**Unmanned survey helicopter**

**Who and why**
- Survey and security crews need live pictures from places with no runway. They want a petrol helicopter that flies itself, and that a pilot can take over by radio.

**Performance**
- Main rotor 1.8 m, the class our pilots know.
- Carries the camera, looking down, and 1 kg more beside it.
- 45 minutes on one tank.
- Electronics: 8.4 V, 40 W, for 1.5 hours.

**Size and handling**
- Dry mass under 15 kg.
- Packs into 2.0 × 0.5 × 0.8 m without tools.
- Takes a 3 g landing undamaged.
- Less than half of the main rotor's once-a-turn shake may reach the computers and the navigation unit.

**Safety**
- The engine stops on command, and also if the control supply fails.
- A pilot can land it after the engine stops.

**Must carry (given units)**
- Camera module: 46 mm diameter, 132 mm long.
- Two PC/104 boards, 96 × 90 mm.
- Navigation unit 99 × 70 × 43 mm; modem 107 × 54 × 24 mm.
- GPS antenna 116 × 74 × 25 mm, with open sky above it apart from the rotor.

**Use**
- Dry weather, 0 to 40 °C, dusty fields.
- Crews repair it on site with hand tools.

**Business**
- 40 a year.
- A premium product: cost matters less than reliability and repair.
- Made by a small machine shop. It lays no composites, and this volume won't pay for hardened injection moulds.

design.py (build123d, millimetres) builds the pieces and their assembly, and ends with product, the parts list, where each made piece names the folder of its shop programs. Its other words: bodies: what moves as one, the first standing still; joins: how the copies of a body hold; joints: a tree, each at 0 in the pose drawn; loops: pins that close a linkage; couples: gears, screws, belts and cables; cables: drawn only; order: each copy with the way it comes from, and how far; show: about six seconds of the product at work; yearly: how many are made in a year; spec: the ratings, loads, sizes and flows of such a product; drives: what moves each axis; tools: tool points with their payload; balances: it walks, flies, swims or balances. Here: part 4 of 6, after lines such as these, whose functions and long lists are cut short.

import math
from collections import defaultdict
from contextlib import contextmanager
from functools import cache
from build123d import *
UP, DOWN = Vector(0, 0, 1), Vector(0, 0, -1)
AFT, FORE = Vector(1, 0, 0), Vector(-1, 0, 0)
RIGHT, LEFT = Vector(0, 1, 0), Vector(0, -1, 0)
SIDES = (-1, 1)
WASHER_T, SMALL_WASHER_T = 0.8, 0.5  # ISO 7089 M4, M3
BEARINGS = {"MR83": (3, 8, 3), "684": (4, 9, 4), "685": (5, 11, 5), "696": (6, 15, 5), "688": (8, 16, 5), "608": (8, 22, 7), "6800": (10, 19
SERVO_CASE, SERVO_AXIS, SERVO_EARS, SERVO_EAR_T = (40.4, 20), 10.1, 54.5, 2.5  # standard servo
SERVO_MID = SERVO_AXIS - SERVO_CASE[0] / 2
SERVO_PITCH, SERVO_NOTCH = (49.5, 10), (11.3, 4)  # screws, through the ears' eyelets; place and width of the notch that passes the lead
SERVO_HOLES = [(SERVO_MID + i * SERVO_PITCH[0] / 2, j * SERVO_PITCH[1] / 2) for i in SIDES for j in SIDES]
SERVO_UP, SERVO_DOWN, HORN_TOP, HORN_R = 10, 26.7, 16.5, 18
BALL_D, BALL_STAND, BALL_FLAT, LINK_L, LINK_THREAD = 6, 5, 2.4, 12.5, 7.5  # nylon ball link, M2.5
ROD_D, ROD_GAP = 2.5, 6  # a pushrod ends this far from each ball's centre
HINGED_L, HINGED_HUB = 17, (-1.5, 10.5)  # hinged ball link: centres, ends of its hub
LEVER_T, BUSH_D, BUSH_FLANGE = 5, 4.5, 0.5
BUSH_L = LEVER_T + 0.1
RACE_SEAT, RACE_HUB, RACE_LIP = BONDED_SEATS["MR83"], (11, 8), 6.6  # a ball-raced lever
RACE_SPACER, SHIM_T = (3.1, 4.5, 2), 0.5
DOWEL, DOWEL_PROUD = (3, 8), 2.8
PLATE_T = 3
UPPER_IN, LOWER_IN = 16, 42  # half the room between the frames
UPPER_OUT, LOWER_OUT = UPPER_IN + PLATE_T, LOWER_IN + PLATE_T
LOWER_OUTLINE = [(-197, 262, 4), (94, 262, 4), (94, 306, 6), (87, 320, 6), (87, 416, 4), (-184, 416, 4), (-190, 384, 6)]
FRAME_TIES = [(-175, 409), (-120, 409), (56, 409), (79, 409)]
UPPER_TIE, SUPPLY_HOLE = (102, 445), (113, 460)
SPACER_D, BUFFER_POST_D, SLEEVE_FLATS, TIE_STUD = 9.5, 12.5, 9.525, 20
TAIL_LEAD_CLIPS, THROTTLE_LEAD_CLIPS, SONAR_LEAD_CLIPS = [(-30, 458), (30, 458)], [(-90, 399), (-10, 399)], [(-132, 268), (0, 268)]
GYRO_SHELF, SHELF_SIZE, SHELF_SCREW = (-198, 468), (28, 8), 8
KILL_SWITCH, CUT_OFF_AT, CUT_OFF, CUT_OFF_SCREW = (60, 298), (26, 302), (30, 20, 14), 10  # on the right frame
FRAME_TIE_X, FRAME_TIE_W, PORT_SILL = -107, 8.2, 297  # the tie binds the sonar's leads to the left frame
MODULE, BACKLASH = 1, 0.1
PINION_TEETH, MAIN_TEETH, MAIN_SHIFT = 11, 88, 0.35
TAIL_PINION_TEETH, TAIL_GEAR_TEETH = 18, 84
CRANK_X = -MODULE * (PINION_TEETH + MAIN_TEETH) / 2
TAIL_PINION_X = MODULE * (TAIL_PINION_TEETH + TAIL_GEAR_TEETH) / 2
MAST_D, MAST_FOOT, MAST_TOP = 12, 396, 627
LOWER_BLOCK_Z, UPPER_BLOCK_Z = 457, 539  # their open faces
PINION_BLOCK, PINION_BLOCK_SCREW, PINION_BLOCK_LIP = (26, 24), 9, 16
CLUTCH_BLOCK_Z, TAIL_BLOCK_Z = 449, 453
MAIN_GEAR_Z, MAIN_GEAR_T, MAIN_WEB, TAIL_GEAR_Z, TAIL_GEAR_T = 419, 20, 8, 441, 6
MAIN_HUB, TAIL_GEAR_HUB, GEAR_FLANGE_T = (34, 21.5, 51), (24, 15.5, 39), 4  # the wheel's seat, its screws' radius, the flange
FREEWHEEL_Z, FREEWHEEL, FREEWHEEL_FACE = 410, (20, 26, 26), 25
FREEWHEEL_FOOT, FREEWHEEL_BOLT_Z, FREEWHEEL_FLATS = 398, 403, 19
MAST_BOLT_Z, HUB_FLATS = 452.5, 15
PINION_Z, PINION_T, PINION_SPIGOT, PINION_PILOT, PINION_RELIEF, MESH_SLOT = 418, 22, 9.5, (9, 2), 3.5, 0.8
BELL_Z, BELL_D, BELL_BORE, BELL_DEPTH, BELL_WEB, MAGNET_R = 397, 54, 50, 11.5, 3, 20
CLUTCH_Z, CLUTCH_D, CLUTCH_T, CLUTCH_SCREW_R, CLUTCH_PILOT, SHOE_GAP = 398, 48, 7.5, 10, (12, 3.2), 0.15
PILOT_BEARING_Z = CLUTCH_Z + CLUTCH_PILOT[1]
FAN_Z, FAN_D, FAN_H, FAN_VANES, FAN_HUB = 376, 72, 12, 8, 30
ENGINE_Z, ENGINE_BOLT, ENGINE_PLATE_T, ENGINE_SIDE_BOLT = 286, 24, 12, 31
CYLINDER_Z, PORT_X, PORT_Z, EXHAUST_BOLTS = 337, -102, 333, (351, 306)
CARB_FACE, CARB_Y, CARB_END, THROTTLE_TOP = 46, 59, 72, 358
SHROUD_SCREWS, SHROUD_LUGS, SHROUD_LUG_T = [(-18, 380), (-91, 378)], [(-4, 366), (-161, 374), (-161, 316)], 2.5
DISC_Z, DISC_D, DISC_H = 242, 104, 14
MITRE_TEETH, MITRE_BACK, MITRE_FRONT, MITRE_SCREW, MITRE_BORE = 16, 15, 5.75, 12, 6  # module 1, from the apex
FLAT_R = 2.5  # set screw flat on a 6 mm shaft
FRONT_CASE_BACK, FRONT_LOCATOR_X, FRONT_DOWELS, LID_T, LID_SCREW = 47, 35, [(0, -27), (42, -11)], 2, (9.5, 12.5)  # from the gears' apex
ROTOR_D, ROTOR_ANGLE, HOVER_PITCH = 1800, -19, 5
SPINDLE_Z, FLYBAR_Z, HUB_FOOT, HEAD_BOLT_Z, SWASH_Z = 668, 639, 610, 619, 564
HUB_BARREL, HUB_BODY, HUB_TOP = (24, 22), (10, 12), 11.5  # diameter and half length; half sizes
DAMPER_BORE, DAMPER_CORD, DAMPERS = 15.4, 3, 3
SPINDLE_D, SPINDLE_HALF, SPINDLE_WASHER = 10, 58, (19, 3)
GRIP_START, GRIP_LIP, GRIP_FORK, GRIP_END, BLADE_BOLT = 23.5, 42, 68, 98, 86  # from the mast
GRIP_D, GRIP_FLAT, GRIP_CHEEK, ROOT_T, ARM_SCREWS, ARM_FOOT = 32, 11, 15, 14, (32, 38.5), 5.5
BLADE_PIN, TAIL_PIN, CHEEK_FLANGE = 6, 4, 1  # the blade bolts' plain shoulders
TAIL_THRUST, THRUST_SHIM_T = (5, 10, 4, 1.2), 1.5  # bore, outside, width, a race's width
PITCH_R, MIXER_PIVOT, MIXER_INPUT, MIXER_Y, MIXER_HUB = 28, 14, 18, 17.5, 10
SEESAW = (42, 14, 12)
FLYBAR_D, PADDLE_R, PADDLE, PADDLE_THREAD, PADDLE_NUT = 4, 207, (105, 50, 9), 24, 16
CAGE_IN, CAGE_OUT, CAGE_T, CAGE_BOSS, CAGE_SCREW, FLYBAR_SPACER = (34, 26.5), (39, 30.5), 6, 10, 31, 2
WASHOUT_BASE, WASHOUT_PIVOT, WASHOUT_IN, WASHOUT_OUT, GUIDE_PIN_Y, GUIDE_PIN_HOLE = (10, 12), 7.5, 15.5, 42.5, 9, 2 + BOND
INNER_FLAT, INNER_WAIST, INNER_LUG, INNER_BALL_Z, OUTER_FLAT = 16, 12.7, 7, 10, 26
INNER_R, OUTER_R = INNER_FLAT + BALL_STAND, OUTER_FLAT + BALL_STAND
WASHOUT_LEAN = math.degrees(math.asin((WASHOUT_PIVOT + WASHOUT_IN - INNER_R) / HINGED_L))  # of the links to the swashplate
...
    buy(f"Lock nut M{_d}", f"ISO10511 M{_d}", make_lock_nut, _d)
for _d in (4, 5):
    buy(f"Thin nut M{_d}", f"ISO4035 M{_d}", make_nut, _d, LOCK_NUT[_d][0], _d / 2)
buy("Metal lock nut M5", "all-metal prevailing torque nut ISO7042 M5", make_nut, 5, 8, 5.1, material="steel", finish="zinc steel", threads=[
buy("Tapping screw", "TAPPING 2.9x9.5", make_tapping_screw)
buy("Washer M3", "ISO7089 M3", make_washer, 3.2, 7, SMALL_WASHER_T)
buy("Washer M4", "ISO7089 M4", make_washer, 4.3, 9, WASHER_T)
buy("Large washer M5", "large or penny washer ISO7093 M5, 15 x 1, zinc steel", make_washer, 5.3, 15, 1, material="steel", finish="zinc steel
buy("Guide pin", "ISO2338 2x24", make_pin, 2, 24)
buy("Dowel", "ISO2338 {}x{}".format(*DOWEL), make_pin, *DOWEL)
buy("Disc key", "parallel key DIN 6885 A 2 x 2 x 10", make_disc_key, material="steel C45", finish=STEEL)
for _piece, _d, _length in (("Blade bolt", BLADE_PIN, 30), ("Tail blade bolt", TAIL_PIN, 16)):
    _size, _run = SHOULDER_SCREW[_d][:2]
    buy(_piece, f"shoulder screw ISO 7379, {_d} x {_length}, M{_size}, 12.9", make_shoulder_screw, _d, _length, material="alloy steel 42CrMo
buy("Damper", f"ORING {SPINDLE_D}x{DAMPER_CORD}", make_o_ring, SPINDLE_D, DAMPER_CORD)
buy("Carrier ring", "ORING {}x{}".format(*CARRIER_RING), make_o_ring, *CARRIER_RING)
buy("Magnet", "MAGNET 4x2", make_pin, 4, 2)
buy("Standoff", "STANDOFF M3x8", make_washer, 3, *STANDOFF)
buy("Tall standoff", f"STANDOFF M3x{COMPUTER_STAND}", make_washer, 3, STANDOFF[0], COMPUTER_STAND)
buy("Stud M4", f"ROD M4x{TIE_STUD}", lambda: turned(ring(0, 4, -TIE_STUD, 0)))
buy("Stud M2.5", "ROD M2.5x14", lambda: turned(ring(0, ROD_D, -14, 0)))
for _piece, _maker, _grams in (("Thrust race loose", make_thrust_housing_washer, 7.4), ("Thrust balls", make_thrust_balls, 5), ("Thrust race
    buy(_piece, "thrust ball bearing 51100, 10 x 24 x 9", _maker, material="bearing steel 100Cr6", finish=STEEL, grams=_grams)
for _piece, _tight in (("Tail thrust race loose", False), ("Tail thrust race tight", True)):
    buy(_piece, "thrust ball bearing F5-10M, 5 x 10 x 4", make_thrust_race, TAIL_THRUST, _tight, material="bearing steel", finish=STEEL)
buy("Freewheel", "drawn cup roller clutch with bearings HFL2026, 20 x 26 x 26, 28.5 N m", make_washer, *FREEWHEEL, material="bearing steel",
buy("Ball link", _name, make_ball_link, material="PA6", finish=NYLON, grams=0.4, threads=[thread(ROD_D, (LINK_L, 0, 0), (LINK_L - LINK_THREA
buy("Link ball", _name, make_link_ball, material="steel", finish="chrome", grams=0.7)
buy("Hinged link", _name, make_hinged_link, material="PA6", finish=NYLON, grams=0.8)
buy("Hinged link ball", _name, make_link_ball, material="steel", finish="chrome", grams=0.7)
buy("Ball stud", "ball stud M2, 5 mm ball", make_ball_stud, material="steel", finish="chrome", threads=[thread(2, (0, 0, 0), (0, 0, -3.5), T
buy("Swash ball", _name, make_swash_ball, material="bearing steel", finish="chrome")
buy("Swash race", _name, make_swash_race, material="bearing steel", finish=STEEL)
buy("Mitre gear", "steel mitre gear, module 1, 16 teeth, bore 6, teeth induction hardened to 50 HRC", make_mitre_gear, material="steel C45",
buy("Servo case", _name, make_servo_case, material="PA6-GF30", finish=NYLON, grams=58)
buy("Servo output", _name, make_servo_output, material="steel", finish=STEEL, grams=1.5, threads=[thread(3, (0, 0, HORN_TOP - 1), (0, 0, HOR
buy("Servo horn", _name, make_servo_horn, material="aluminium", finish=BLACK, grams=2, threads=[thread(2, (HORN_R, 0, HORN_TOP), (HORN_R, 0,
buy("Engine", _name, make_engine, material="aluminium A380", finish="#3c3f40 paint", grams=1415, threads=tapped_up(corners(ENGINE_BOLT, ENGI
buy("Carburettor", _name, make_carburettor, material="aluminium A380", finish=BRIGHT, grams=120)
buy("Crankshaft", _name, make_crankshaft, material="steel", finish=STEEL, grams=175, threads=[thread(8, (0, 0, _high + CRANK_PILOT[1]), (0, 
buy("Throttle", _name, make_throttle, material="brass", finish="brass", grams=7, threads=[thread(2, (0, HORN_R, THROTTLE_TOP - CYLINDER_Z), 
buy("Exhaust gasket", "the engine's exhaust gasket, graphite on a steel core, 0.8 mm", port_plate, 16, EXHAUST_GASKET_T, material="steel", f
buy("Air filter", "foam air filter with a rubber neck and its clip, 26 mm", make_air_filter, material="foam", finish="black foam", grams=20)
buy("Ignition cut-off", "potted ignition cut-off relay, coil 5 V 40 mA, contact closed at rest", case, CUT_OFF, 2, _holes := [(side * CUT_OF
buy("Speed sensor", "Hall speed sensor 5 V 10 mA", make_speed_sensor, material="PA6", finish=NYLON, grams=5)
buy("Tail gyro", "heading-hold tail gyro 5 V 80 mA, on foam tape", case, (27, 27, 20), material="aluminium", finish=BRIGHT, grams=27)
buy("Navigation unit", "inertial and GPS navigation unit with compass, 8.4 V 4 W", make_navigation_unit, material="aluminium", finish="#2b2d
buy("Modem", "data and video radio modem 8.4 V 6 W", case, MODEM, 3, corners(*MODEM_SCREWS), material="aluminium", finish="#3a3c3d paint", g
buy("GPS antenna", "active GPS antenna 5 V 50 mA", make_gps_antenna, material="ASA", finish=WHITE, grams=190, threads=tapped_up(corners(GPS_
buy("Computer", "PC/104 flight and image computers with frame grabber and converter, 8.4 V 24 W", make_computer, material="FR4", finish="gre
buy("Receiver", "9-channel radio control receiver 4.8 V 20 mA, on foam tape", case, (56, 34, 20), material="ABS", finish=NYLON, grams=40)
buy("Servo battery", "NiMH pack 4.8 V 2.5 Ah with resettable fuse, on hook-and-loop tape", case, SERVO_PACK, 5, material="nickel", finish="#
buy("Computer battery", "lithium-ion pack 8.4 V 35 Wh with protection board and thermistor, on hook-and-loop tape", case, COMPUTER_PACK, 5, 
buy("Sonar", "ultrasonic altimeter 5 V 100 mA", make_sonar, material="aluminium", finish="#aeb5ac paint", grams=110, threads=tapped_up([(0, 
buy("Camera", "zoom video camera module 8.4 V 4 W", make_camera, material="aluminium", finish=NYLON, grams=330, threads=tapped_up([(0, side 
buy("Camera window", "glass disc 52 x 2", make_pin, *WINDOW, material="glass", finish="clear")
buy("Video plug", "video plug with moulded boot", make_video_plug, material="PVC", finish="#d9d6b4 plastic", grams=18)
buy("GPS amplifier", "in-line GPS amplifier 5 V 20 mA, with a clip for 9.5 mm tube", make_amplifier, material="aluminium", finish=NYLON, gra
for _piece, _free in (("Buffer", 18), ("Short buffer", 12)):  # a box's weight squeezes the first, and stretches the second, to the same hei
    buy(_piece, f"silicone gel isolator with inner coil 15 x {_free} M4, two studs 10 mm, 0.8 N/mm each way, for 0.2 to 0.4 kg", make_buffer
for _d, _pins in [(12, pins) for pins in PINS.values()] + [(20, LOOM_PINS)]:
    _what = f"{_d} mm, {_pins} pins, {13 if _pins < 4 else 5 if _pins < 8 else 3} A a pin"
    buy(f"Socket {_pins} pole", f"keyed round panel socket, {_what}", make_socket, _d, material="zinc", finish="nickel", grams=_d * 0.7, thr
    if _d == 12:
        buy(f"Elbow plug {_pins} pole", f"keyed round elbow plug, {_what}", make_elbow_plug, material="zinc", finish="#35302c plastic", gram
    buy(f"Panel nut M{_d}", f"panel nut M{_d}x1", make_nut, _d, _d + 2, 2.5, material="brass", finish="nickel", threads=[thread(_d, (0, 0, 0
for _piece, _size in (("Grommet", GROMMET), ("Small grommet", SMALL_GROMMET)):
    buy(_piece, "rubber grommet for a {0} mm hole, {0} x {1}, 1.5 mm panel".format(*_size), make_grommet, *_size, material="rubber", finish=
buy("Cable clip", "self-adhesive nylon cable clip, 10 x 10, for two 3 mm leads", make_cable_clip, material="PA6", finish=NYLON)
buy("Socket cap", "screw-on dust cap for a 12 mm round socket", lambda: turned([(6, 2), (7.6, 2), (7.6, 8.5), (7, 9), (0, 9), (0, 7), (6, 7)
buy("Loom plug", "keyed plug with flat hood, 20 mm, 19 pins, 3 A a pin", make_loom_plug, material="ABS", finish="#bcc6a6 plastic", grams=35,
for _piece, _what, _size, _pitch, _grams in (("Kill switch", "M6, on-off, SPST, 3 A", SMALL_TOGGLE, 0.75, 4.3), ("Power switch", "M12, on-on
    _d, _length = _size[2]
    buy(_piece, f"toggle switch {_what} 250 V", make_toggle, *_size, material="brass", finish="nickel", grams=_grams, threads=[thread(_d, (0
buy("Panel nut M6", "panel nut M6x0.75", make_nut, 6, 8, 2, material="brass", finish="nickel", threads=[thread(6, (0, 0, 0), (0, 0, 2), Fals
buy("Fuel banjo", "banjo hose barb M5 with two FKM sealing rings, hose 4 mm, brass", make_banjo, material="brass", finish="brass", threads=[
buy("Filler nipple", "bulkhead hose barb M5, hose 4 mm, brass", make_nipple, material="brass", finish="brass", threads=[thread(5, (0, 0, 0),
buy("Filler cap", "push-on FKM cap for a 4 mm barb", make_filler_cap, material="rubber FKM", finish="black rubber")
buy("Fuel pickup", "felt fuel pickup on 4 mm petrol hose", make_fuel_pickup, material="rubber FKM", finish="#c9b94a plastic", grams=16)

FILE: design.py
buy("Skid cap", "push-on rubber end cap for 14 mm tube", make_skid_cap, material="rubber EPDM", finish="#45434a rubber")
buy("Tank tie", "cable tie 4.8 x 430, nylon, 220 N", make_tie, TANK[1] / 2, -TANK[2] / 2, RAIL_TOP + PLATE_T - TANK_Z, TANK_R, 0.2, material="PA6", finish=NYLON, flexible=True)
buy("Loom tie", "cable tie 4.8 x 120, nylon, 220 N", make_tie, DARK_BRACE_D / 2, -DARK_BRACE_D / 2 - 4.2, DARK_BRACE_D / 2, 2, DARK_BRACE_D / 2 - 0.1, material="PA6", finish=NYLON, flexible=True)
buy("Frame tie", "stainless cable tie 4.6 x 150", make_tie, FRAME_TIE_W / 2, 0, PORT_SILL - LOWER_OUTLINE[0][1], 0.1, 0.1, STEEL_TIE, material=WIRE, finish="stainless steel", flexible=True)
buy("Box tie", "cable tie 4.8 x 370, nylon, 220 N", make_tie, SIDE_BOX[1] / 2, 0, SIDE_BOX[2], SHEET_R + SHEET_T, 0.2, material="PA6", finish=NYLON, flexible=True)


@cache
def shape(piece):
    return MAKERS[piece]()


# ---------------------------------------------------------------- assembly
# Each call of put() places copies and is one step of the order of assembly.

PLACES, BODIES = defaultdict(list), defaultdict(list, frame=[])
JOINS, JOINTS, LOOPS, STEPS = [], [], [], [[]]


def at(point, z=UP, x=None):
    return Plane(Vector(point), x_dir=x, z_dir=z).location


def toward(place, way=UP):
    """A direction of a placed piece, in the product."""
    return (place * Location(way)).position - place.position


def spot(place, point):
    return (place * Location(point)).position


def numbers(vector):
    return [round(v, 4) + 0 for v in Vector(vector)]


def copy(piece, place, body="frame"):
    PLACES[piece].append(place)
    BODIES[body].append(name := f"{piece}-{len(PLACES[piece])}")
    return name


def step(names, way=None, **how):
    if way is not None and "path" not in how:
        how = {"from": numbers(Vector(way).normalized()), "travel": 60, **how}
    if "path" in how:
        how["path"] = [numbers(move) for move in how["path"]]
    STEPS[-1].append({"put": list(names), **how})


def put(piece, places, way=None, body="frame", **how):
    """One copy, or several that come the same way; returns the name or the names."""
    several = isinstance(places, list)
    names = [copy(piece, place, body) for place in (places if several else [places])]
    step(names, way, **how)
    return names if several else names[0]


@contextmanager
def aside(name, way=None, **how):
    """What is put inside is built aside as a group, which then goes in as one."""
    STEPS.append([])
    yield
    steps = STEPS.pop()
    STEPS[-1].append({"group": name, "steps": steps})
    step(["@" + name], way, **how)


def join(a, b, how):
    JOINS.append([a, b, how])


def screws(d, length, places, body="frame", kind="Screw"):
    """Screws, each driven along its own axis."""
    # Each one that runs in metal gets threadlocker, which is no join here
    standard, maker = {"Screw": ("ISO4762", make_cap_screw), "Button screw": ("ISO7380", make_button_screw), "Set screw": ("ISO4026", make_set_screw)}[kind]
    piece = buy(f"{kind} M{d}x{length}", f"{standard} M{d}x{length}", maker, d, length)
    return [put(piece, place, toward(place), body, travel=length + 1) for place in (places if isinstance(places, list) else [places])]


def nuts(d, places, body="frame"):
    return [put(f"Lock nut M{d}", place, toward(place), body, travel=12) for place in (places if isinstance(places, list) else [places])]


def washer(place, body="frame", d=4):
    """Puts a washer, and returns the place on top of it."""
    put(f"Washer M{d}", place, toward(place), body, travel=12)
    return place * Pos(0, 0, WASHER_T if d == 4 else SMALL_WASHER_T)


def bearing(size, place, way, outer_body, inner_body, housing, how="press"):
    """Fixes the outer ring in its housing, and returns the inner ring."""
    outer, inner = copy(f"Bearing {size} outer", place, outer_body), copy(f"Bearing {size} inner", place, inner_body)
    step([outer, inner], way)
    join(outer, housing, how)
    return inner


def push_fit(inner, shaft):
    join(inner, shaft, "press")  # the h5 shaft is pushed through by hand, and the ring's own balls locate it


def joint(name, kind, on, point, axis, limits=None, moves=None, **more):
    JOINTS.append({"name": name, "type": kind, "on": on, "moves": moves or name, "at": numbers(point), "axis": numbers(axis), **({"range": limits} if limits else {}), **more})


def on_side(side, point, y):
    """On a frame's face, looking outward."""
    return at((point[0], side * y, point[1]), (0, side, 0), AFT)


def plate_at(y):
    """A plate drawn in x and height, with its right-hand face at y."""
    return at((0, y, 0), LEFT, AFT)


def shim(place, carrier):
    """Puts a shim against a bearing's inner ring, and returns the place on top of it."""
    put("Race shim", place, toward(place), carrier, travel=12)
    return place * Pos(0, 0, SHIM_T)


def races(hub, length, housing, body, carrier):
    """Bonds a bearing into each end of a lever's hub, which stands on that place, with spacers between the inner rings."""
    width = RACE_SEAT[1]
    bearing("MR83", hub, -toward(hub), body, carrier, housing, "glue")
    for z in range(width, length - width, RACE_SPACER[2]):
        put("Race spacer", hub * Pos(0, 0, z), toward(hub), carrier)
    bearing("MR83", hub * Pos(0, 0, length - width), toward(hub), body, carrier, housing, "glue")


def race_screw(length, place, carrier):
    screws(3, length, shim(place, carrier), carrier, "Button screw")


def dowels(points, housing):
    for side in SIDES:
        for pin in put("Dowel", [on_side(side, point, UPPER_IN + DOWEL_PROUD - DOWEL[1]) for point in points], (0, side, 0)):
            join(pin, housing, "glue")


def blade_bolt(bolt, bush, nut, middle, cheek, body):
    """Through a grip, along z of the place in the middle of the blade's root."""
    top, bottom = middle, middle * Rot(180, 0, 0)
    for half in (top, bottom):
        put(bush, half, toward(half), body, travel=12)
    put(bolt, top * Pos(0, 0, cheek + CHEEK_FLANGE), toward(top), body)
    nuts(nut, bottom * Pos(0, 0, cheek + CHEEK_FLANGE), body)


def ball_screw(ball, body):
    screws(2, 12, ball * Pos(0, 0, BALL_FLAT), body)


def link_end(ball, other, body, rod_body, way=None):
    """A ball link on the ball's place, its shank toward the other point."""
    run = (other - ball.position).normalized()
    axis = toward(ball) - run * toward(ball).dot(run)
    step([copy("Ball link", at(ball.position, axis, run), rod_body), copy("Link ball", ball, body)], way or -run, travel=LINK_THREAD + 1)


def rod_piece(name, a, b):
    length = round((b.position - a.position).length - 2 * ROD_GAP)
    PIECES[name] = {"folder": name.lower().replace(" ", "_"), "material": WIRE, "finish": "stainless steel"}
    MAKERS[name] = lambda: pushrod(length)
    ROD_LENGTHS[name] = length
    run = (b.position - a.position).normalized()
    return at((a.position + b.position) / 2 - run * length / 2, run)


def close_rod(body, a, a_body, b, b_body):
    joint(body, "ball", a_body, a.position, (b.position - a.position).normalized(), {"tilt": [-45, 45], "lean": [-45, 45], "turn": [-15, 15]})
    LOOPS.append({"between": [body, b_body], "type": "ball", "at": numbers(b.position), "axis": numbers(toward(b))})


def link(piece, body, a, a_body, b, b_body, way=None, screwed=(True, True), **how):
    """A pushrod between two balls; z of each ball's place points away from its lever."""
    with aside(body, way or toward(a) + toward(b), **how):
        put(piece, rod_piece(piece, a, b), body=body)
        link_end(a, b.position, a_body, body)
        link_end(b, a.position, b_body, body)
    for ball, carrier, now in zip((a, b), (a_body, b_body), screwed):
        if now:
            ball_screw(ball, carrier)
    close_rod(body, a, a_body, b, b_body)


def hinged_link(body, place, on, ball_body, way, screwed=True, lean=0):
    place = place * Rot(-lean, 0, 0)
    ball = place * Pos(0, 0, -HINGED_L) * Rot(lean, 0, 0) * at((0, 0, 0), RIGHT)
    hub_end = place * at((HINGED_HUB[0], 0, 0), FORE)
    with aside(body, way):
        step([copy("Hinged link", place, body), copy("Hinged link ball", ball, ball_body)])
        put("Link sleeve", place * at((HINGED_HUB[0], 0, 0), AFT), toward(hub_end), on)
    screws(2, 16, hub_end, on)
    if screwed:
        ball_screw(ball, ball_body)
    joint(body, "hinge", on, place.position, toward(place, AFT), [-25, 25])
    LOOPS.append({"between": [body, ball_body], "type": "ball", "at": numbers(ball.position), "axis": numbers(toward(ball))})
    return ball


def servo(body, place, horn, limits, wall=None, carrier="frame"):
    """Puts a servo on its plate, and returns the place of its ball. wall: where the plate's near and far faces lie along the servo's z."""
    inward = wall is not None and wall[0] > 0
    way, arm = toward(place) * (-1 if inward else 1), place * Rot(0, 0, horn)
    pair = copy("Servo case", place, carrier), copy("Servo output", arm, body)
    step(pair, way)
    if wall:
        put("Servo nut plate", [place * Pos(SERVO_MID + end * SERVO_PITCH[0] / 2, 0, wall[1] - (0 if inward else 4)) for end in SIDES], -way, carrier)
    heads = [place * (at((x, y, 0), DOWN) if inward else Pos(x, y, SERVO_EAR_T)) for x, y in SERVO_HOLES]
    screws(3, 10 if wall else 8, heads, carrier, "Button screw")
    put("Servo horn", arm, toward(place), body)
    screws(3, 5, arm * Pos(0, 0, HORN_TOP), body, "Button screw")
    joint(body, "hinge", carrier, spot(place, (0, 0, SERVO_UP)), toward(place), limits)
    DRIVES.append({"joint": body, "by": list(pair), "rated": 0.7, "peak": 2, "speed": 375})
    return arm * Pos(HORN_R, 0, HORN_TOP + BALL_STAND)


def cable_clips(places, plate):
    for clip in put("Cable clip", places, toward(places[0])):
        join(clip, plate, "glue")


def mesh_phase(angle, teeth, mate_teeth):
    """The angle of a spur gear whose mate lies on its -x side, and has a tooth at that angle."""
    return 180 + 180 / teeth - angle * mate_teeth / teeth


def mitre_mate(place, axis):
    """The place of the mitre gear about that axis which meshes with the one given."""
    own, tooth = toward(place), toward(place, AFT)
    angle = math.degrees(math.atan2(axis.cross(tooth).dot(own), axis.dot(tooth)))
    return at(place.position, axis, own) * Rot(0, 0, 180 / MITRE_TEETH - angle)


def mitre_gear(place, body):
    name = put("Mitre gear", place, -toward(place), body)
    screws(3, 3, place * at((FLAT_R + 3, 0, MITRE_SCREW), AFT), body, "Set screw")
    return name


ROD_LENGTHS, DRIVES = {}, []
ROTOR = Rot(0, 0, ROTOR_ANGLE)
HALVES = {"a": ROTOR, "b": ROTOR * Rot(0, 0, 180)}  # each blade's side of the head; blade a lies along +y of it
CRANK, TAIL = Pos(CRANK_X, 0, 0), Pos(TAIL_X, 0, BOOM_Z)
TAIL_PINION = Pos(TAIL_PINION_X, 0, 0) * Rot(0, 0, mesh_phase(ROTOR_ANGLE, TAIL_PINION_TEETH, TAIL_GEAR_TEETH))
FIRST_MITRE = TAIL_PINION * at((0, 0, BOOM_Z), DOWN, AFT)
TAIL_SHAFT = TAIL * at((0, 0, 0), RIGHT, AFT) * Rot(0, 0, -TAIL_ANGLE)  # x along a tail blade, z along the shaft
SWASH, SWASH_PIVOT = Pos(0, 0, SWASH_Z), Pos(0, 0, SWASH_Z + INNER_BALL_Z)
INWARD, OUTWARD = (SERVO_EAR_T, SERVO_EAR_T + PLATE_T), (0, -PLATE_T)

joint("rotor", "hinge", "frame", (0, 0, LOWER_BLOCK_Z + 3), DOWN)
joint("bell", "hinge", "frame", (CRANK_X, 0, CLUTCH_BLOCK_Z + 2.5), UP)
joint("crank", "hinge", "frame", (CRANK_X, 0, CYLINDER_Z), UP)
joint("tail pinion", "hinge", "frame", (TAIL_PINION_X, 0, TAIL_BLOCK_Z + 2.5), UP)
joint("torque tube", "hinge", "frame", (BOOM_X0, 0, BOOM_Z), AFT)
joint("tail rotor", "hinge", "frame", (TAIL_X, CASE_HALF + 2.5, BOOM_Z), RIGHT)
joint("collective arms", "hinge", "frame", (TRAY_PIVOT_X, 0, TRAY_Z), RIGHT, [-8.6, 8.6])
joint("swash lift", "slide", "rotor", SWASH_PIVOT.position, UP, [-10, 10], "swash ball")
joint("swash tilt", "ball", "swash ball", SWASH_PIVOT.position, UP, {"tilt": [-12, 12], "lean": [-12, 12], "turn": [-2, 2]}, "swash inner")  # the controller holds pitch and roll together to a circle of 12 degrees
joint("swash outer", "hinge", "swash inner", (0, 0, SWASH_Z), UP)
joint("seesaw", "hinge", "rotor", (0, 0, FLYBAR_Z), toward(ROTOR, RIGHT), [-15, 15])
joint("flybar", "hinge", "seesaw", (0, 0, FLYBAR_Z), toward(ROTOR, AFT), [-20, 20])
joint("washout", "slide", "rotor", (0, 0, WASHOUT_Z), UP, [-7.3, 7.3])


def build_upper_frames():
    """Bearing blocks, servos and yoke between the upper frames. Returns the balls of the collective and tail servos."""
    put("Upper frame right", plate_at(UPPER_OUT))
    pitch = servo("pitch servo", at((PITCH_SERVO[0], UPPER_OUT + SERVO_EAR_T, PITCH_SERVO[1]), LEFT, AFT), 90, [-14, 14], INWARD)
    collective = servo("collective servo", on_side(1, COLLECTIVE_SERVO, UPPER_OUT), 0, [-30, 30], OUTWARD)
    for name, place, dowel in zip(("lower", "upper"), (Pos(0, 0, LOWER_BLOCK_Z), at((0, 0, UPPER_BLOCK_Z), DOWN, AFT)), DOWEL_HOLES):
        with aside(f"{name} mast block", LEFT):
            push_fit(bearing("6901", place, -toward(place), "frame", "rotor", housing := put("Mast block", place)), "Mast-1")
            dowels([dowel], housing)
        frame_screws(1, [point for point in MAST_BLOCK_HOLES if point[1] == dowel[1]])
    with aside("front gearbox", LEFT):
        housing = put("Front gearbox", Pos(TAIL_PINION_X, 0, BOOM_Z))
        pinion_in_bearings("Tail pinion", "688", TAIL_PINION * Pos(0, 0, TAIL_PINION_Z), "tail pinion", housing, Pos(TAIL_PINION_X, 0, TAIL_BLOCK_Z))
        mitre_gear(FIRST_MITRE, "tail pinion")
        put("Front gearbox lid", lid := Pos(TAIL_PINION_X, 0, BOOM_Z + CASE_HALF), UP)
        screws(3, 8, [lid * Pos(side * LID_SCREW[0], side * LID_SCREW[1], LID_T) for side in SIDES], kind="Button screw")
        dowels(DOWEL_HOLES[2:], housing)
    frame_screws(1, TAIL_BLOCK_HOLES)
    put("Gyro shelf", Pos(GYRO_SHELF[0], 0, GYRO_SHELF[1]), LEFT)
    frame_screws(1, SHELF_HOLES)
    put("Frame spacer", on_side(1, UPPER_TIE, -UPPER_IN), LEFT)
    screws(4, 12, on_side(1, UPPER_TIE, UPPER_OUT), kind="Button screw")
    for number, point in enumerate(FRAME_TIES, 1):
        with aside(f"spacer {number}", LEFT):
            put("Frame spacer", on_side(1, point, -UPPER_IN))
            for side in SIDES:
                put("Stud M4", on_side(side, point, (UPPER_IN + UPPER_OUT + TIE_STUD) / 2), (0, side, 0))
        put("Frame sleeve", on_side(1, point, UPPER_OUT), RIGHT)
    with aside("yoke", LEFT):
        put("Pitch yoke", Pos(0, 0, TRAY_Z), body="yoke")
        hinge = at((OUTER_R, LEVER_T / 2 + BUSH_FLANGE, TRAY_Z), LEFT, AFT)
        with aside("radius arm", LEFT):
            put("Radius arm", hinge * Pos(0, 0, BUSH_FLANGE), body="radius arm")
            put("Pivot bush", hinge, RIGHT, "yoke")
        screws(3, 12, washer(hinge * Pos(0, 0, BUSH_FLANGE + BUSH_L), "yoke", 3), "yoke")
    joint("yoke", "hinge", "collective arms", (0, 0, TRAY_Z), RIGHT, [-22, 22])
    joint("radius arm", "hinge", "yoke", (OUTER_R, 0, TRAY_Z), RIGHT, [-15, 17])
    build_transmission()
    build_clutch_stack()
    link("Pitch rod", "pitch rod", pitch, "pitch servo", at((0, YOKE_ARM_Y[0] - BALL_STAND, TRAY_Z - YOKE_DROP), LEFT), "yoke")
    with aside("left upper frame", LEFT):
        cable_clips([on_side(-1, point, UPPER_OUT) for point in TAIL_LEAD_CLIPS], put("Upper frame left", plate_at(-UPPER_IN)))
        tail = servo("tail servo", at((TAIL_SERVO[0], -UPPER_OUT - SERVO_EAR_T, TAIL_SERVO[1]), RIGHT, AFT), -90, [-19.2, 11.8], INWARD)
        for point in BOX_HOLES_HIGH:
            put("Buffer post", on_side(-1, point, UPPER_OUT), LEFT)
            screws(4, 12, on_side(1, point, -UPPER_IN), kind="Button screw")
            put("Short buffer", on_side(-1, point, LOWER_OUT), LEFT)
    frame_screws(-1, MAST_BLOCK_HOLES + CLUTCH_BLOCK_HOLES + TAIL_BLOCK_HOLES + SHELF_HOLES)
    screws(4, 12, on_side(-1, UPPER_TIE, UPPER_OUT), kind="Button screw")
    put("Frame sleeve", [on_side(-1, point, UPPER_OUT) for point in FRAME_TIES], LEFT)
    return collective, tail


def frame_screws(side, points):
    screws(3, 10, [on_side(side, point, UPPER_OUT) for point in points], kind="Button screw")


def pinion_in_bearings(piece, size, place, body, housing, foot):
    """No press force passes through balls: the lower bearing goes on to the bare pinion by its inner ring, then into the housing by a split plate
    under its outer ring. A flat sleeve presses both rings of the upper one, while a stepped anvil backs pinion and housing."""
    with aside(f"{piece.lower()} with its lower bearing", DOWN):
        pinion = put(piece, place, body=body)
        join(bearing(size, foot, UP, "frame", body, housing), pinion, "press")
    join(bearing(size, foot * Pos(0, 0, PINION_BLOCK[1] - BEARINGS[size][2]), UP, "frame", body, housing), pinion, "press")


def gear_on_hub(wheel, hub, place, web, screw_r):
    name = put(hub, place, body="rotor")
    put(wheel, place, UP, "rotor")
    screws(3, web + GEAR_FLANGE_T, [place * Pos(*polar(screw_r, 45 + 90 * k), web) for k in range(4)], "rotor", "Button screw")
    return name


def collar(place):
    put("Mast collar", place, toward(place), "rotor")
    screws(3, 4, [place * at((0, side * (MAST_D / 2 + 4), COLLAR_SCREW), (0, side, 0)) for side in SIDES], "rotor", "Set screw")


def build_transmission():
    put("Mast", ROTOR * Pos(0, 0, MAST_FOOT), UP, "rotor")
    with aside("tail drive gear", DOWN):
        gear_on_hub("Tail drive gear", "Tail gear hub", ROTOR * Pos(0, 0, TAIL_GEAR_Z), TAIL_GEAR_T, TAIL_GEAR_HUB[1])
    put("Lock nut M3", ROTOR * at((0, HUB_FLATS / 2, MAST_BOLT_Z), RIGHT), body="rotor", path=[toward(ROTOR, AFT) * 20, LEFT * 70])
    screws(3, 20, ROTOR * at((0, -HUB_FLATS / 2, MAST_BOLT_Z), LEFT), "rotor")
    collar(Pos(0, 0, UPPER_BLOCK_Z))
    put("Thrust washer", Pos(0, 0, FREEWHEEL_Z + FREEWHEEL[2]), DOWN, "rotor")
    with aside("main gear", DOWN):
        hub = gear_on_hub("Main gear", "Freewheel hub", Pos(0, 0, MAIN_GEAR_Z), MAIN_WEB, MAIN_HUB[1])
        freewheel = put("Freewheel", Pos(0, 0, FREEWHEEL_Z), UP, "rotor")  # locked on its sleeve, as while the engine drives; in autorotation the mast overruns it
    join(freewheel, hub, "press")
    put("Freewheel sleeve", ROTOR * Pos(0, 0, FREEWHEEL_Z), DOWN, "rotor")
    screws(4, 25, ROTOR * at((0, -FREEWHEEL_FLATS / 2, FREEWHEEL_BOLT_Z), LEFT), "rotor")
    nuts(4, ROTOR * at((0, FREEWHEEL_FLATS / 2, FREEWHEEL_BOLT_Z), RIGHT), "rotor")

def build_clutch_stack():
    """Block, pinion and bell are put together at the press; the stack comes in from the left, and slides aft into mesh with the main gear."""
    foot = CRANK * Pos(0, 0, CLUTCH_BLOCK_Z)
    with aside("clutch stack", path=[FORE * 3 * MODULE, LEFT * 80]):
        housing = put("Pinion block", foot)
        pinion_in_bearings("Clutch pinion", "608", CRANK * Rot(0, 0, 180 / PINION_TEETH) * Pos(0, 0, PINION_Z), "bell", housing, foot)
        with aside("bell", DOWN):
            bell = put("Clutch bell", CRANK * Pos(0, 0, BELL_Z), body="bell")
            join(put("Clutch liner", CRANK * Pos(0, 0, BELL_Z), DOWN, "bell"), bell, "glue")
            for magnet in put("Magnet", [CRANK * Pos(side * MAGNET_R, 0, BELL_Z + BELL_DEPTH + BELL_WEB - 2) for side in SIDES], UP, "bell"):
                join(magnet, bell, "glue")
        screws(4, 8, washer(CRANK * Pos(0, 0, PINION_Z + PINION_TOP), "bell"), "bell", "Button screw")
        face = foot * Pos(-PINION_BLOCK[0] / 2, 0, PINION_BLOCK[1] / 2)
        put("Speed sensor", face, FORE)
        screws(3, 6, face * at((-3, 0, 0), FORE))
    frame_screws(1, CLUTCH_BLOCK_HOLES)


def build_controls(collective_servo):
    """Collective arms, swashplate, and the links between them."""
    tray = "collective arms"
    with aside("servo plate", UP):
        put("Servo plate", Pos(ROLL_SERVO_X, 0, TRAY_Z), body=tray)
        roll_servo = servo("roll servo", at((ROLL_SERVO_X, 0, TRAY_Z), UP, FORE), 90, [-25, 25], carrier=tray)
    put("Tray axle", on_side(1, (TRAY_PIVOT_X, TRAY_Z), -UPPER_IN), UP)
    for side in SIDES:
        faces = [on_side(side, (x, TRAY_Z), UPPER_OUT) for x in (TRAY_PIVOT_X, 0)]
        for face, carrier in zip(faces, ("frame", "yoke")):
            put("Pivot bush", face, toward(face), carrier)
        put("Collective arm", at((TRAY_PIVOT_X, TRAY_Y + LEVER_T if side > 0 else -TRAY_Y, TRAY_Z), LEFT, AFT), (0, side, 0), tray)
        for face, carrier, length in zip(faces, ("frame", "yoke"), (16, 12)):
            screws(3, length, washer(face * Pos(0, 0, BUSH_FLANGE + BUSH_L), carrier, 3), carrier)
        screws(3, 10, [on_side(side, (x, TRAY_Z - SERVO_PLATE_T / 2), TRAY_Y + LEVER_T) for x in SERVO_PLATE_SCREWS], tray, "Button screw")
    link("Collective rod", "collective rod", collective_servo, "collective servo", on_side(1, (TRAY_LINK_X, TRAY_Z + 2), TRAY_Y + LEVER_T + BALL_STAND), tray)
    face = on_side(-1, (BELLCRANK_X, TRAY_Z), TRAY_Y + LEVER_T)
    crank = face * Pos(0, 0, BELLCRANK_STAND)
    hub = shim(shim(face, tray), tray)
    with aside("roll bellcrank", LEFT):
        races(hub, RACE_HUB[1], put("Roll bellcrank", crank, body="roll bellcrank"), "roll bellcrank", tray)
    race_screw(14, crank * Pos(0, 0, LEVER_T), tray)
    joint("roll bellcrank", "hinge", tray, crank.position, RIGHT, [-22, 21])
    link("Roll rod", "roll rod", roll_servo, "roll servo", crank * Pos(0, BELLCRANK_UP, LEVER_T + BALL_STAND), "roll bellcrank")
    fore, aft, left = (SWASH * at(way * OUTER_R, way) for way in OUTER_BALLS)
    with aside("swashplate", UP):
        low = SWASH * Pos(0, 0, -BEARINGS["6805"][2] / 2)
        inner = bearing("6805", low, DOWN, "swash outer", "swash inner", put("Swash outer ring", SWASH, body="swash outer"), "glue")
        ring_name = put("Swash inner ring", ROTOR * SWASH, UP, "swash inner")
        join(inner, ring_name, "glue")
        step([race := copy("Swash race", SWASH_PIVOT, "swash inner"), copy("Swash ball", SWASH_PIVOT, "swash ball")], UP)
        join(race, ring_name, "press")
    put("Stud M2.5", Pos(OUTER_R, 0, TRAY_Z + RADIUS_ARM_L + 8), UP, "radius arm")
    link_end(aft, Vector(OUTER_R, 0, TRAY_Z), "swash outer", "radius arm")
    ball_screw(aft, "swash outer")
    LOOPS.append({"between": ["radius arm", "swash outer"], "type": "ball", "at": numbers(aft.position), "axis": numbers(AFT)})
    link("Swash rod", "fore rod", at((-OUTER_R, 0, TRAY_Z), FORE), "yoke", fore, "swash outer", path=[FORE * 5, UP * 120])
    link("Side rod", "side rod", crank * Pos(-BELLCRANK_X, 0, LEVER_T + BALL_STAND), "roll bellcrank", left, "swash outer")


def build_head():
    balls = []
    with aside("washout", UP):
        put("Washout base", ROTOR * Pos(0, 0, WASHOUT_Z), body="washout")
        for half, turn_by in HALVES.items():
            arm, face = f"washout arm {half}", turn_by * at((WASHOUT_BASE[0], WASHOUT_PIVOT, WASHOUT_Z), AFT, RIGHT)
            joint(arm, "hinge", "washout", face.position, toward(face), [-20, 20])
            foot = shim(face, "washout")
            with aside(arm, toward(face)):
                races(foot, RACE_HUB[1], put("Washout arm", foot, body=arm), arm, "washout")
                balls.append(hinged_link(f"washout link {half}", turn_by * Pos(0, WASHOUT_PIVOT + WASHOUT_IN, WASHOUT_Z), arm, "swash inner", toward(turn_by, RIGHT), False, WASHOUT_LEAN))
            race_screw(14, foot * Pos(0, 0, RACE_HUB[1]), "washout")
    for ball in balls:
        ball_screw(ball, "swash inner")
    with aside("hub", UP):
        hub = put("Head hub", ROTOR * Pos(0, 0, SPINDLE_Z), body="rotor")
        for pin in put("Guide pin", [ROTOR * Pos(0, side * GUIDE_PIN_Y, HUB_FOOT + 5 - 24) for side in SIDES], DOWN, "rotor"):
            join(pin, hub, "glue")
        with aside("seesaw", toward(ROTOR, AFT)):
            seesaw = put("Seesaw", ROTOR * Pos(0, 0, FLYBAR_Z), body="seesaw")
            for turn_by in HALVES.values():
                bearing("684", turn_by * at((SEESAW[0] / 2, 0, FLYBAR_Z), FORE), toward(turn_by, AFT), "seesaw", "flybar", seesaw)
        for turn_by in HALVES.values():
            face = turn_by * at((0, SEESAW[1] / 2, FLYBAR_Z), RIGHT)
            put("Race spacer", face, toward(face), "seesaw")
            bearing("MR83", face * Pos(0, 0, RACE_SPACER[2]), toward(face), "rotor", "seesaw", hub, "glue")
            race_screw(10, face * Pos(0, 0, RACE_SPACER[2] + RACE_SEAT[1]), "seesaw")
    screws(4, 30, ROTOR * at((0, -HUB_BODY[1], HEAD_BOLT_Z), LEFT), "rotor")
    nuts(4, ROTOR * at((0, HUB_BODY[1], HEAD_BOLT_Z), RIGHT), "rotor")
    grips, pitch_balls = {}, {}
    for half, turn_by in HALVES.items():
        mixer, outward = f"mixer {half}", toward(turn_by, RIGHT)
        grips[half] = turn_by * Pos(0, 0, SPINDLE_Z) * Rot(0, -HOVER_PITCH, 0)
        pitch_balls[half] = grips[half] * at((PITCH_R, MIXER_Y - BALL_STAND, 0), LEFT)
        swash_ball = turn_by * at((-INNER_R, 0, SWASH_Z + INNER_BALL_Z), FORE)
        face = turn_by * at((MIXER_PIVOT, SEESAW[1] / 2, FLYBAR_Z), RIGHT, AFT)
        short, long = (turn_by * at((x, MIXER_Y - BALL_STAND, FLYBAR_Z), LEFT) for x in (PITCH_R, -MIXER_INPUT))
        joint(mixer, "hinge", "seesaw", face.position, outward, [-25, 25])
        joint(f"blade pitch {half}", "hinge", "rotor", spot(grips[half], (0, GRIP_START + 2.5, 0)), -outward, [-9, 9], f"grip {half}")
        put("Mixer post", face, outward, "seesaw")
        with aside(mixer, outward):
            races(face * Pos(0, 0, MIXER_POST), MIXER_HUB, put("Mixer", face * Pos(0, 0, MIXER_Y - SEESAW[1] / 2), body=mixer), mixer, "seesaw")
            link("Pitch link", f"pitch link {half}", short, mixer, pitch_balls[half], f"grip {half}", screwed=(True, False))
            link("Mixer rod", f"mixer rod {half}", long, mixer, swash_ball, "swash inner", -outward, (True, False))
        race_screw(20, face * Pos(0, 0, MIXER_POST + MIXER_HUB), "seesaw")
        ball_screw(swash_ball, "swash inner")
        put("Flybar spacer", turn_by * at((SEESAW[0] / 2, 0, FLYBAR_Z), AFT), toward(turn_by, AFT), "flybar")
    put("Flybar cage", ROTOR * Pos(0, 0, FLYBAR_Z), UP, "flybar")
    put("Flybar", ROTOR * at((0, 0, FLYBAR_Z), AFT), toward(ROTOR, AFT), "flybar")
    for half, turn_by in HALVES.items():
        screws(3, 4, turn_by * Pos(CAGE_SCREW, 0, FLYBAR_Z + FLYBAR_D / 2 + 4), "flybar", "Set screw")
        put("Thin nut M4", turn_by * at((PADDLE_R, 0, FLYBAR_Z), FORE), toward(turn_by, AFT), "flybar")  # locks the paddle's pitch
        with aside(f"paddle {half}", toward(turn_by, AFT)):
            put("Paddle", turn_by * at((PADDLE_R, 0, FLYBAR_Z), DOWN, AFT), body="flybar")
            put("Lock nut M4", turn_by * at((PADDLE_R + PADDLE_NUT, 0, FLYBAR_Z), AFT, UP), UP, "flybar")
        arm_end = turn_by * at((WASHOUT_BASE[0] + SHIM_T - BALL_STAND, WASHOUT_PIVOT - WASHOUT_OUT, WASHOUT_Z), FORE)
        link("Flybar rod", f"flybar rod {half}", arm_end, f"washout arm {half}", turn_by * at((0, -CAGE_OUT[1] - BALL_STAND, FLYBAR_Z), LEFT), "flybar")
    put("Spindle", ROTOR * at((0, 0, SPINDLE_Z), RIGHT), toward(ROTOR, RIGHT), "rotor")
    for half, grip in grips.items():
        body, span = f"grip {half}", grip * at((0, 0, 0), RIGHT, AFT)
        outward = toward(span)
        for k in range(DAMPERS):
            put("Damper", span * Pos(0, 0, HUB_BARREL[1] - (DAMPERS - k - 0.5) * DAMPER_CORD), outward, "rotor")
        put("Damper spacer", span * Pos(0, 0, HUB_BARREL[1]), outward, "rotor")
        with aside(body, outward):
            housing = put("Blade grip", span, body=body)
            for z, way in ((GRIP_START, -outward), (GRIP_LIP, outward)):
                bearing("6800", span * Pos(0, 0, z), way, body, "rotor", housing)
            put("Pitch arm", grip, toward(grip, AFT), body)
            screws(3, 10, [grip * at((GRIP_FLAT + ARM_FOOT, y, 0), AFT) for y in ARM_SCREWS], body)
        put("Thrust shim", span * Pos(0, 0, THRUST_AT - THRUST_SHIM_T), outward, body)
        step([copy(piece, span * Pos(0, 0, THRUST_AT), on) for piece, on in (("Thrust race loose", body), ("Thrust balls", body), ("Thrust race tight", "rotor"))], outward)
        put("Spindle washer", span * Pos(0, 0, SPINDLE_HALF), outward, "rotor")
        screws(6, 12, span * Pos(0, 0, SPINDLE_HALF + SPINDLE_WASHER[1]), "rotor")
        ball_screw(pitch_balls[half], body)
    put("Head button", Pos(0, 0, SPINDLE_Z + HUB_TOP), UP, "rotor")
    screws(3, 8, Pos(0, 0, SPINDLE_Z + HUB_TOP + 3.5), "rotor", "Button screw")
    return grips


def build_engine():
    base = CRANK * Pos(0, 0, ENGINE_Z)
    throttle = Pos(PORT_X, CARB_Y, CYLINDER_Z)
    with aside("left lower frame", LEFT):
        cable_clips([on_side(1, point, -LOWER_IN) for point in SONAR_LEAD_CLIPS], left := put("Lower frame left", plate_at(-LOWER_IN)))
        for point in BOX_HOLES_LOW:
            put("Buffer", on_side(-1, point, LOWER_OUT), LEFT)
            nuts(4, on_side(1, point, -LOWER_IN))
        put("Silencer stay", on_side(-1, (CAN_STAY_X, CAN_Z), LOWER_OUT), LEFT)
        screws(4, 12, [on_side(-1, point, LOWER_OUT + SHEET_T) for point in STAY_HOLES], kind="Button screw")
        nuts(4, [washer(on_side(1, point, -LOWER_IN)) for point in STAY_HOLES])
    screws(4, 12, [on_side(-1, point, LOWER_OUT) for point in FRAME_TIES], kind="Button screw")
    with aside("engine", DOWN):
        step([copy("Engine", base), copy("Crankshaft", base, "crank")])
        put("Engine plate", base, DOWN)
        screws(5, 20, [base * at((x, y, -ENGINE_PLATE_T), DOWN) for x, y in corners(ENGINE_BOLT, ENGINE_BOLT)])
        put("Disc key", CRANK * Pos(0, 0, DISC_Z), AFT, "crank")
        put("Starter disc", CRANK * Pos(0, 0, DISC_Z), DOWN, "crank")
        nuts(8, CRANK * at((0, 0, DISC_Z - DISC_H), DOWN), "crank")
        put("Fan", CRANK * Pos(0, 0, FAN_Z), UP, "crank")
        put("Fan shroud left", CRANK, LEFT)
        put("Fan shroud right", CRANK, RIGHT)
        put("Tapping screw", [on_side(1, point, SHROUD_LUG_T) for point in SHROUD_LUGS], RIGHT, travel=11)
        step([copy("Carburettor", throttle), copy("Throttle", throttle, "throttle")], RIGHT)
        screws(3, 35, [throttle * on_side(1, point, CARB_END - CARB_Y) for point in CARB_SCREWS])
        with aside("clutch", UP):
            push_fit(bearing("684", CRANK * Pos(0, 0, PILOT_BEARING_Z), UP, "crank", "bell", put("Clutch", CRANK * Pos(0, 0, CLUTCH_Z), body="crank")), "Clutch pinion-1")
        screws(4, 16, [CRANK * Pos(side * CLUTCH_SCREW_R, 0, CLUTCH_Z + CLUTCH_T) for side in SIDES], "crank", "Button screw")
    engine_screws(-1)
    joint("throttle", "hinge", "frame", throttle.position, UP, [-37.5, 37.5])
    root = Pos(SONAR_ROOT)
    with aside("sonar", AFT):
        put("Sonar bracket", root)
        put("Sonar", Pos(SONAR_AT[0], 0, SONAR_AT[1]), DOWN)
        screws(3, 8, [Pos(SONAR_AT[0], side * SONAR_BOLT_Y, SONAR_AT[1] + 4) for side in SIDES])
    screws(4, 12, [root * at((5, side * SONAR_BOLT_Y, 0), AFT) for side in SIDES])
    with aside("right lower frame", RIGHT):
        cable_clips([on_side(-1, point, -LOWER_IN) for point in THROTTLE_LEAD_CLIPS], put("Lower frame right", plate_at(LOWER_OUT)))
        horn = servo("throttle servo", at((THROTTLE_SERVO[0], LOWER_OUT, THROTTLE_SERVO[1]), RIGHT, AFT), -90, [-37.5, 37.5], OUTWARD)
        put("Kill switch", on_side(1, KILL_SWITCH, LOWER_IN + SHEET_T), LEFT)
        put("Panel nut M6", on_side(1, KILL_SWITCH, LOWER_OUT), RIGHT)
        put("Ignition cut-off", on_side(-1, CUT_OFF_AT, -LOWER_IN), LEFT)
        screws(3, 10, [on_side(1, point, LOWER_OUT) for point in CUT_OFF_HOLES], kind="Button screw")
    screws(4, 12, [on_side(1, point, LOWER_OUT) for point in FRAME_TIES], kind="Button screw")
    engine_screws(1)
    join(put("Frame tie", at((FRAME_TIE_X, FRAME_TIE_W / 2 - LOWER_OUT, PORT_SILL), DOWN, FORE), in_place="tied"), left, "tie")
    link("Throttle rod", "throttle rod", horn, "throttle servo", throttle * Pos(0, HORN_R, THROTTLE_TOP - CYLINDER_Z + BALL_STAND), "throttle")
    join(put("Air filter", at((PORT_X, CARB_END + 11, CYLINDER_Z), RIGHT), RIGHT), "Carburettor-1", "clamp")


def engine_screws(side):
    put("Large washer M5", [on_side(side, point, LOWER_OUT) for point in ENGINE_HOLES], (0, side, 0))
    screws(5, 12, [on_side(side, point, LOWER_OUT + 1) for point in ENGINE_HOLES])
    put("Tapping screw", [on_side(side, point, LOWER_OUT) for point in SHROUD_SCREWS], (0, side, 0), travel=11)


def build_silencer():
    sleeves = [on_side(-1, (PORT_X, EXHAUST_BOLTS[0]), LOWER_OUT), on_side(-1, (CAN_STAY_X, CAN_Z), LOWER_OUT + SHEET_T)]
    put("Exhaust gasket", port := on_side(-1, (PORT_X, PORT_Z), -EXHAUST_FACE), LEFT)
    face = port * Pos(0, 0, EXHAUST_GASKET_T)
    with aside("silencer", LEFT):  # TIG welded
        can = put("Silencer can", Pos(CAN_X[0] + CAN_CAP, CAN_Y, CAN_Z))
        join(put("Silencer baffle", at((BAFFLE_X, CAN_Y, CAN_Z), AFT), AFT), can, "weld")
        join(tail_can := put("Silencer tail can", at((CAN_SEAM, CAN_Y, CAN_Z), AFT), AFT), can, "weld")
        join(put("Silencer front cap", at((CAN_X[0] + CAN_CAP, CAN_Y, CAN_Z), FORE), FORE), can, "weld")
        with aside("rear cap", AFT):
            cap = put("Silencer rear cap", at((CAN_X[1] - CAN_CAP, CAN_Y, CAN_Z), AFT, DOWN))
            join(put("Exhaust outlet", Pos(CAN_X[1], CAN_Y, CAN_Z - OUTLET_DROP), AFT), cap, "weld")
        join(cap, tail_can, "weld")
        for place in sleeves:
            join(put("Silencer sleeve", place, LEFT), can, "weld")
        header = put("Exhaust header", face, RIGHT)
        join(header, can, "weld")
        join(put("Exhaust flange", face, RIGHT), header, "weld")
    screws(5, 80, [place * Pos(0, 0, CAN_SLEEVE[2]) for place in sleeves])
    put("Metal lock nut M5", on_side(1, (CAN_STAY_X, CAN_Z), -LOWER_OUT), RIGHT, travel=12)
    screws(5, 14, on_side(-1, (PORT_X, EXHAUST_BOLTS[1]), LOWER_OUT))


def boom_end(end, apex):
    """A bush with its two bearings, pressed as a pinion's are, its stub and gear; returns the bush."""
    outward, face = -toward(apex), apex * Pos(0, 0, MITRE_BACK + STUB_FLANGE)
    with aside(f"{end} boom bush", outward):
        bush = put("Boom bush", face)
        with aside(f"{end} stub with its outer bearing", outward):
            stub = put("Tube stub", apex, body="torque tube")
            join(bearing("688", face, -outward, "frame", "torque tube", bush), stub, "press")
        join(bearing("688", face * Pos(0, 0, STUB_JOURNAL - BEARINGS["688"][2]), -outward, "frame", "torque tube", bush), stub, "press")
        mitre_gear(apex, "torque tube")
    return bush


def build_pitch_slider():
    """Returns the place of the bellcrank."""
    with aside("pitch slider", RIGHT):
        sleeve = put("Slider sleeve", TAIL_SHAFT * Pos(0, 0, SLIDER_BEARING_Y), body="tail slider")
        lean = math.degrees(math.asin((FORK_R + TAIL_CRANK[0]) / (SLIDER_LUG + BALL_STUD)))
        seat_at = TAIL * at((0, SLIDER_BEARING_Y, 0), RIGHT, AFT) * Rot(0, 0, -lean)
        with aside("slider ring", RIGHT):
            bearing("688", seat_at, LEFT, "slider ring", "tail slider", put("Slider ring", seat_at, body="slider ring"), "glue")
            for side in SIDES:
                put("Ball stud", lug := seat_at * at((0, side * SLIDER_LUG, BEARINGS["688"][2] / 2), (0, side, 0)), toward(lug), "slider ring")
        join(put("Tail yoke", TAIL_SHAFT * Pos(0, 0, TAIL_YOKE_Y), RIGHT, "tail slider"), sleeve, "glue")
    joint("tail slider", "slide", "tail rotor", spot(TAIL, (0, TAIL_YOKE_Y - 8, 0)), RIGHT, [-5.3, 3.3])
    joint("slider ring", "hinge", "tail slider", spot(TAIL, (0, TAIL_CRANK[1], 0)), RIGHT)
    body = "tail bellcrank"
    for piece, way in (("Tail fork arm", UP), ("Tail bellcrank", DOWN)):
        arm = shim(TAIL * at(Vector(TAIL_CRANK) - way * TAIL_CRANK_Z, way, AFT), "frame")
        with aside(piece.lower(), way):
            bearing("MR83", arm, -way, body, "frame", put(piece, arm, body=body), "glue")
            if way == UP:
                put("Fork spacer", arm * at((FORK_TIE, 0, 0), DOWN), DOWN, body)
                screws(3, 12, arm * Pos(FORK_TIE, 0, LEVER_T), body, "Button screw")
        race_screw(10, arm * Pos(0, 0, RACE_SEAT[1]), "frame")
    screws(3, 12, arm * Pos(FORK_TIE, 0, LEVER_T), body, "Button screw")
    joint(body, "hinge", "frame", spot(arm, (0, 0, RACE_SEAT[1] / 2)), UP, [-11, 7])
    LOOPS.append({"between": [body, "slider ring"], "type": "slot", "at": numbers(spot(arm, (FORK_R, 0, LEVER_T / 2))), "axis": numbers(RIGHT), "along": numbers(UP)})
    return arm


def build_tail(tail_servo):
    along = lambda x: at((x, 0, BOOM_Z), AFT, UP)
    last_mitre = TAIL_SHAFT * Rot(0, 0, 90)
    stubs = {"front": mitre_mate(FIRST_MITRE, AFT), "rear": mitre_mate(last_mitre, FORE)}
    with aside("boom", AFT):
        boom = put("Boom", at((BOOM_X0, 0, BOOM_Z), AFT, DOWN))
        for piece, x in sorted([("Rod guide", x) for x in GUIDES_X] + [("GPS saddle", GPS_X), ("Brace clamp", BRACE_CLAMP_X)], key=lambda item: item[1]):
            join(put(piece, Pos(x, 0, BOOM_Z), AFT), boom, "glue" if piece == "Rod guide" else "clamp")
        with aside("torque tube", AFT):
            drive = put("Torque tube", along(TAIL_PINION_X + TUBE_END), body="torque tube")
            for place in stubs.values():
                join(put("Tube plug", place, -toward(place), "torque tube"), drive, "glue")
            for x in CARRIERS_X:
                with aside(f"carrier at {x}", AFT):
                    carrier = put("Bearing carrier", along(x))
                    join(bearing("688", along(x), FORE, "frame", "torque tube", carrier), drive, "glue")
                    seal = put("Carrier ring", along(x + sum(CARRIER_GROOVE) / 2), AFT)
                join(seal, boom, "press")
        join(boom_end("front", stubs["front"]), boom, "glue")
    for side in SIDES:
        frame_screws(side, [BOOM_LOCATOR])
    for way, turn_by in ((RIGHT, 0), (LEFT, 180)):
        join(put("Boom clamp", Pos(BOOM_CLAMP_X, 0, BOOM_Z) * Rot(turn_by, 0, 0), path=[AFT * 100, way * 80]), boom, "clamp")
    for point in BOOM_HOLES:
        screws(3, 45, washer(on_side(-1, point, UPPER_OUT), d=3))
        nuts(3, washer(on_side(1, point, UPPER_OUT), d=3))
    boom_end("rear", stubs["rear"])  # the gearbox keeps it in; with that off, it and the torque tube pull out
    with aside("tail gearbox", AFT):
        gearbox = put("Tail gearbox", TAIL)
        push_fit(bearing("685", TAIL * at((0, CASE_FLOOR, 0), LEFT), RIGHT, "frame", "tail rotor", gearbox), "Tail shaft-1")
        with aside("tail shaft", RIGHT):
            put("Tail shaft", last_mitre, body="tail rotor")
            mitre_gear(last_mitre, "tail rotor")
        with aside("gearbox cover", RIGHT):
            bearing("696", TAIL * at((0, CASE_HALF, 0), RIGHT), LEFT, "frame", "tail rotor", put("Gearbox cover", TAIL))
        screws(3, 12, [TAIL * on_side(1, point, CASE_HALF + COVER_T) for point in corners(*COVER_SCREWS)], kind="Button screw")
    screws(3, 5, TAIL * on_side(-1, (LOCATOR_X, 0), CASE_HALF), kind="Button screw")
    put("Fin", TAIL * plate_at(-CASE_HALF), LEFT)
    screws(3, 30, [TAIL * on_side(-1, (PINCH[0], side * PINCH[1]), CASE_HALF + FIN_T) for side in SIDES], kind="Button screw")
    join(gearbox, boom, "clamp")
    crank = build_pitch_slider()
    hub = TAIL_SHAFT * Pos(0, 0, TAIL_ROTOR_Y)
    halves = {"a": hub, "b": hub * Rot(0, 0, 180)}
    with aside("tail hub", RIGHT):
        put("Tail hub", hub * at((0, 0, 0), AFT, RIGHT), body="tail rotor")
        for half, turn_by in halves.items():
            body, span = f"tail grip {half}", turn_by * at((0, 0, 0), AFT, RIGHT)
            outward = toward(span)
            with aside(body, outward):
                housing = put("Tail grip", span, body=body)
                for z, way in ((TAIL_GRIP[0], -outward), (TAIL_GRIP[1], outward)):
                    bearing("685", span * Pos(0, 0, z), way, body, "tail rotor", housing)
            put("Tail shim", span * Pos(0, 0, TAIL_SHIM_AT), outward, body)
            step([copy("Tail thrust race loose", span * Pos(0, 0, TAIL_THRUST_AT), body), copy("Tail thrust race tight", span * Pos(0, 0, TAIL_THRUST_AT + TAIL_THRUST[3]), "tail rotor")], outward)
            put("Washer M3", span * Pos(0, 0, TAIL_HUB_END), outward, "tail rotor")
            screws(3, 6, span * Pos(0, 0, TAIL_HUB_END + 0.5), "tail rotor")
            joint(f"tail pitch {half}", "hinge", "tail rotor", spot(span, (0, 0, TAIL_GRIP[0] + 2.5)), -outward, [-15, 25], body)
    screws(4, 4, hub * at((0, FLAT_R + 4, 0), RIGHT), "tail rotor", "Set screw")
    for half, turn_by in halves.items():
        body = f"tail grip {half}"
        hinged_link(f"tail link {half}", turn_by * Pos(TAIL_BALL_R, TAIL_LINK_T, -HINGED_L) * Rot(0, 180, 0), "tail slider", body, toward(turn_by, RIGHT))
        with aside(f"tail blade {half}", toward(turn_by, AFT)):
            blade = put("Tail blade", turn_by * Pos(TAIL_BOLT, 0, 0), body=body)
            join(put("Tail blade bush", turn_by * Pos(TAIL_BOLT, 0, 0), RIGHT, body), blade, "glue")
        blade_bolt("Tail blade bolt", "Tail cheek bush", 3, turn_by * Pos(TAIL_BOLT, 0, 0), TAIL_GRIP_FLAT, body)
    far = crank * Pos(0, TAIL_CRANK[1], LEVER_T + BALL_STAND)
    put("Tail rod", rod_piece("Tail rod", tail_servo, far), AFT, "tail rod")
    for ball, other, body in ((tail_servo, far, "tail servo"), (far, tail_servo, "tail bellcrank")):
        link_end(ball, other.position, body, "tail rod")
        ball_screw(ball, body)
    close_rod("tail rod", tail_servo, "tail servo", far, "tail bellcrank")


def brace(piece, foot, x, lug, side):
    low, high = Vector(foot[0], side * (LOWER_OUT + BRACE_EYE_T / 2), foot[1]), Vector(x, side * (lug + BRACE_EYE_T / 2), BOOM_Z - BRACE_DROP)
    run, flat = (high - low).normalized(), Vector(high.X - low.X, 0, high.Z - low.Z)
    length = round((high - low).length - 2 * BRACE_INSET - 0.5)
    with aside(f"{piece} {'left' if side < 0 else 'right'}".lower(), (0, side, 0)):
        name = put(piece, at((low + high) / 2 - run * length / 2, run))
        if piece == "Dark brace" and side < 0:
            join(put("GPS amplifier", at(low + run * AMPLIFIER_AT, run, UP - run * run.Z), -run, travel=200), name, "clamp")
        if side < 0:
            for along in LOOM_TIES[piece]:
                join(put("Loom tie", at(low + run * along, DOWN + run * run.Z, run), in_place="tied"), name, "tie")
        join(put("Brace end", at(low, (0, side, 0), flat), -run), name, "glue")
        join(put("Brace end", at(high, (0, -side, 0), -flat), run), name, "glue")
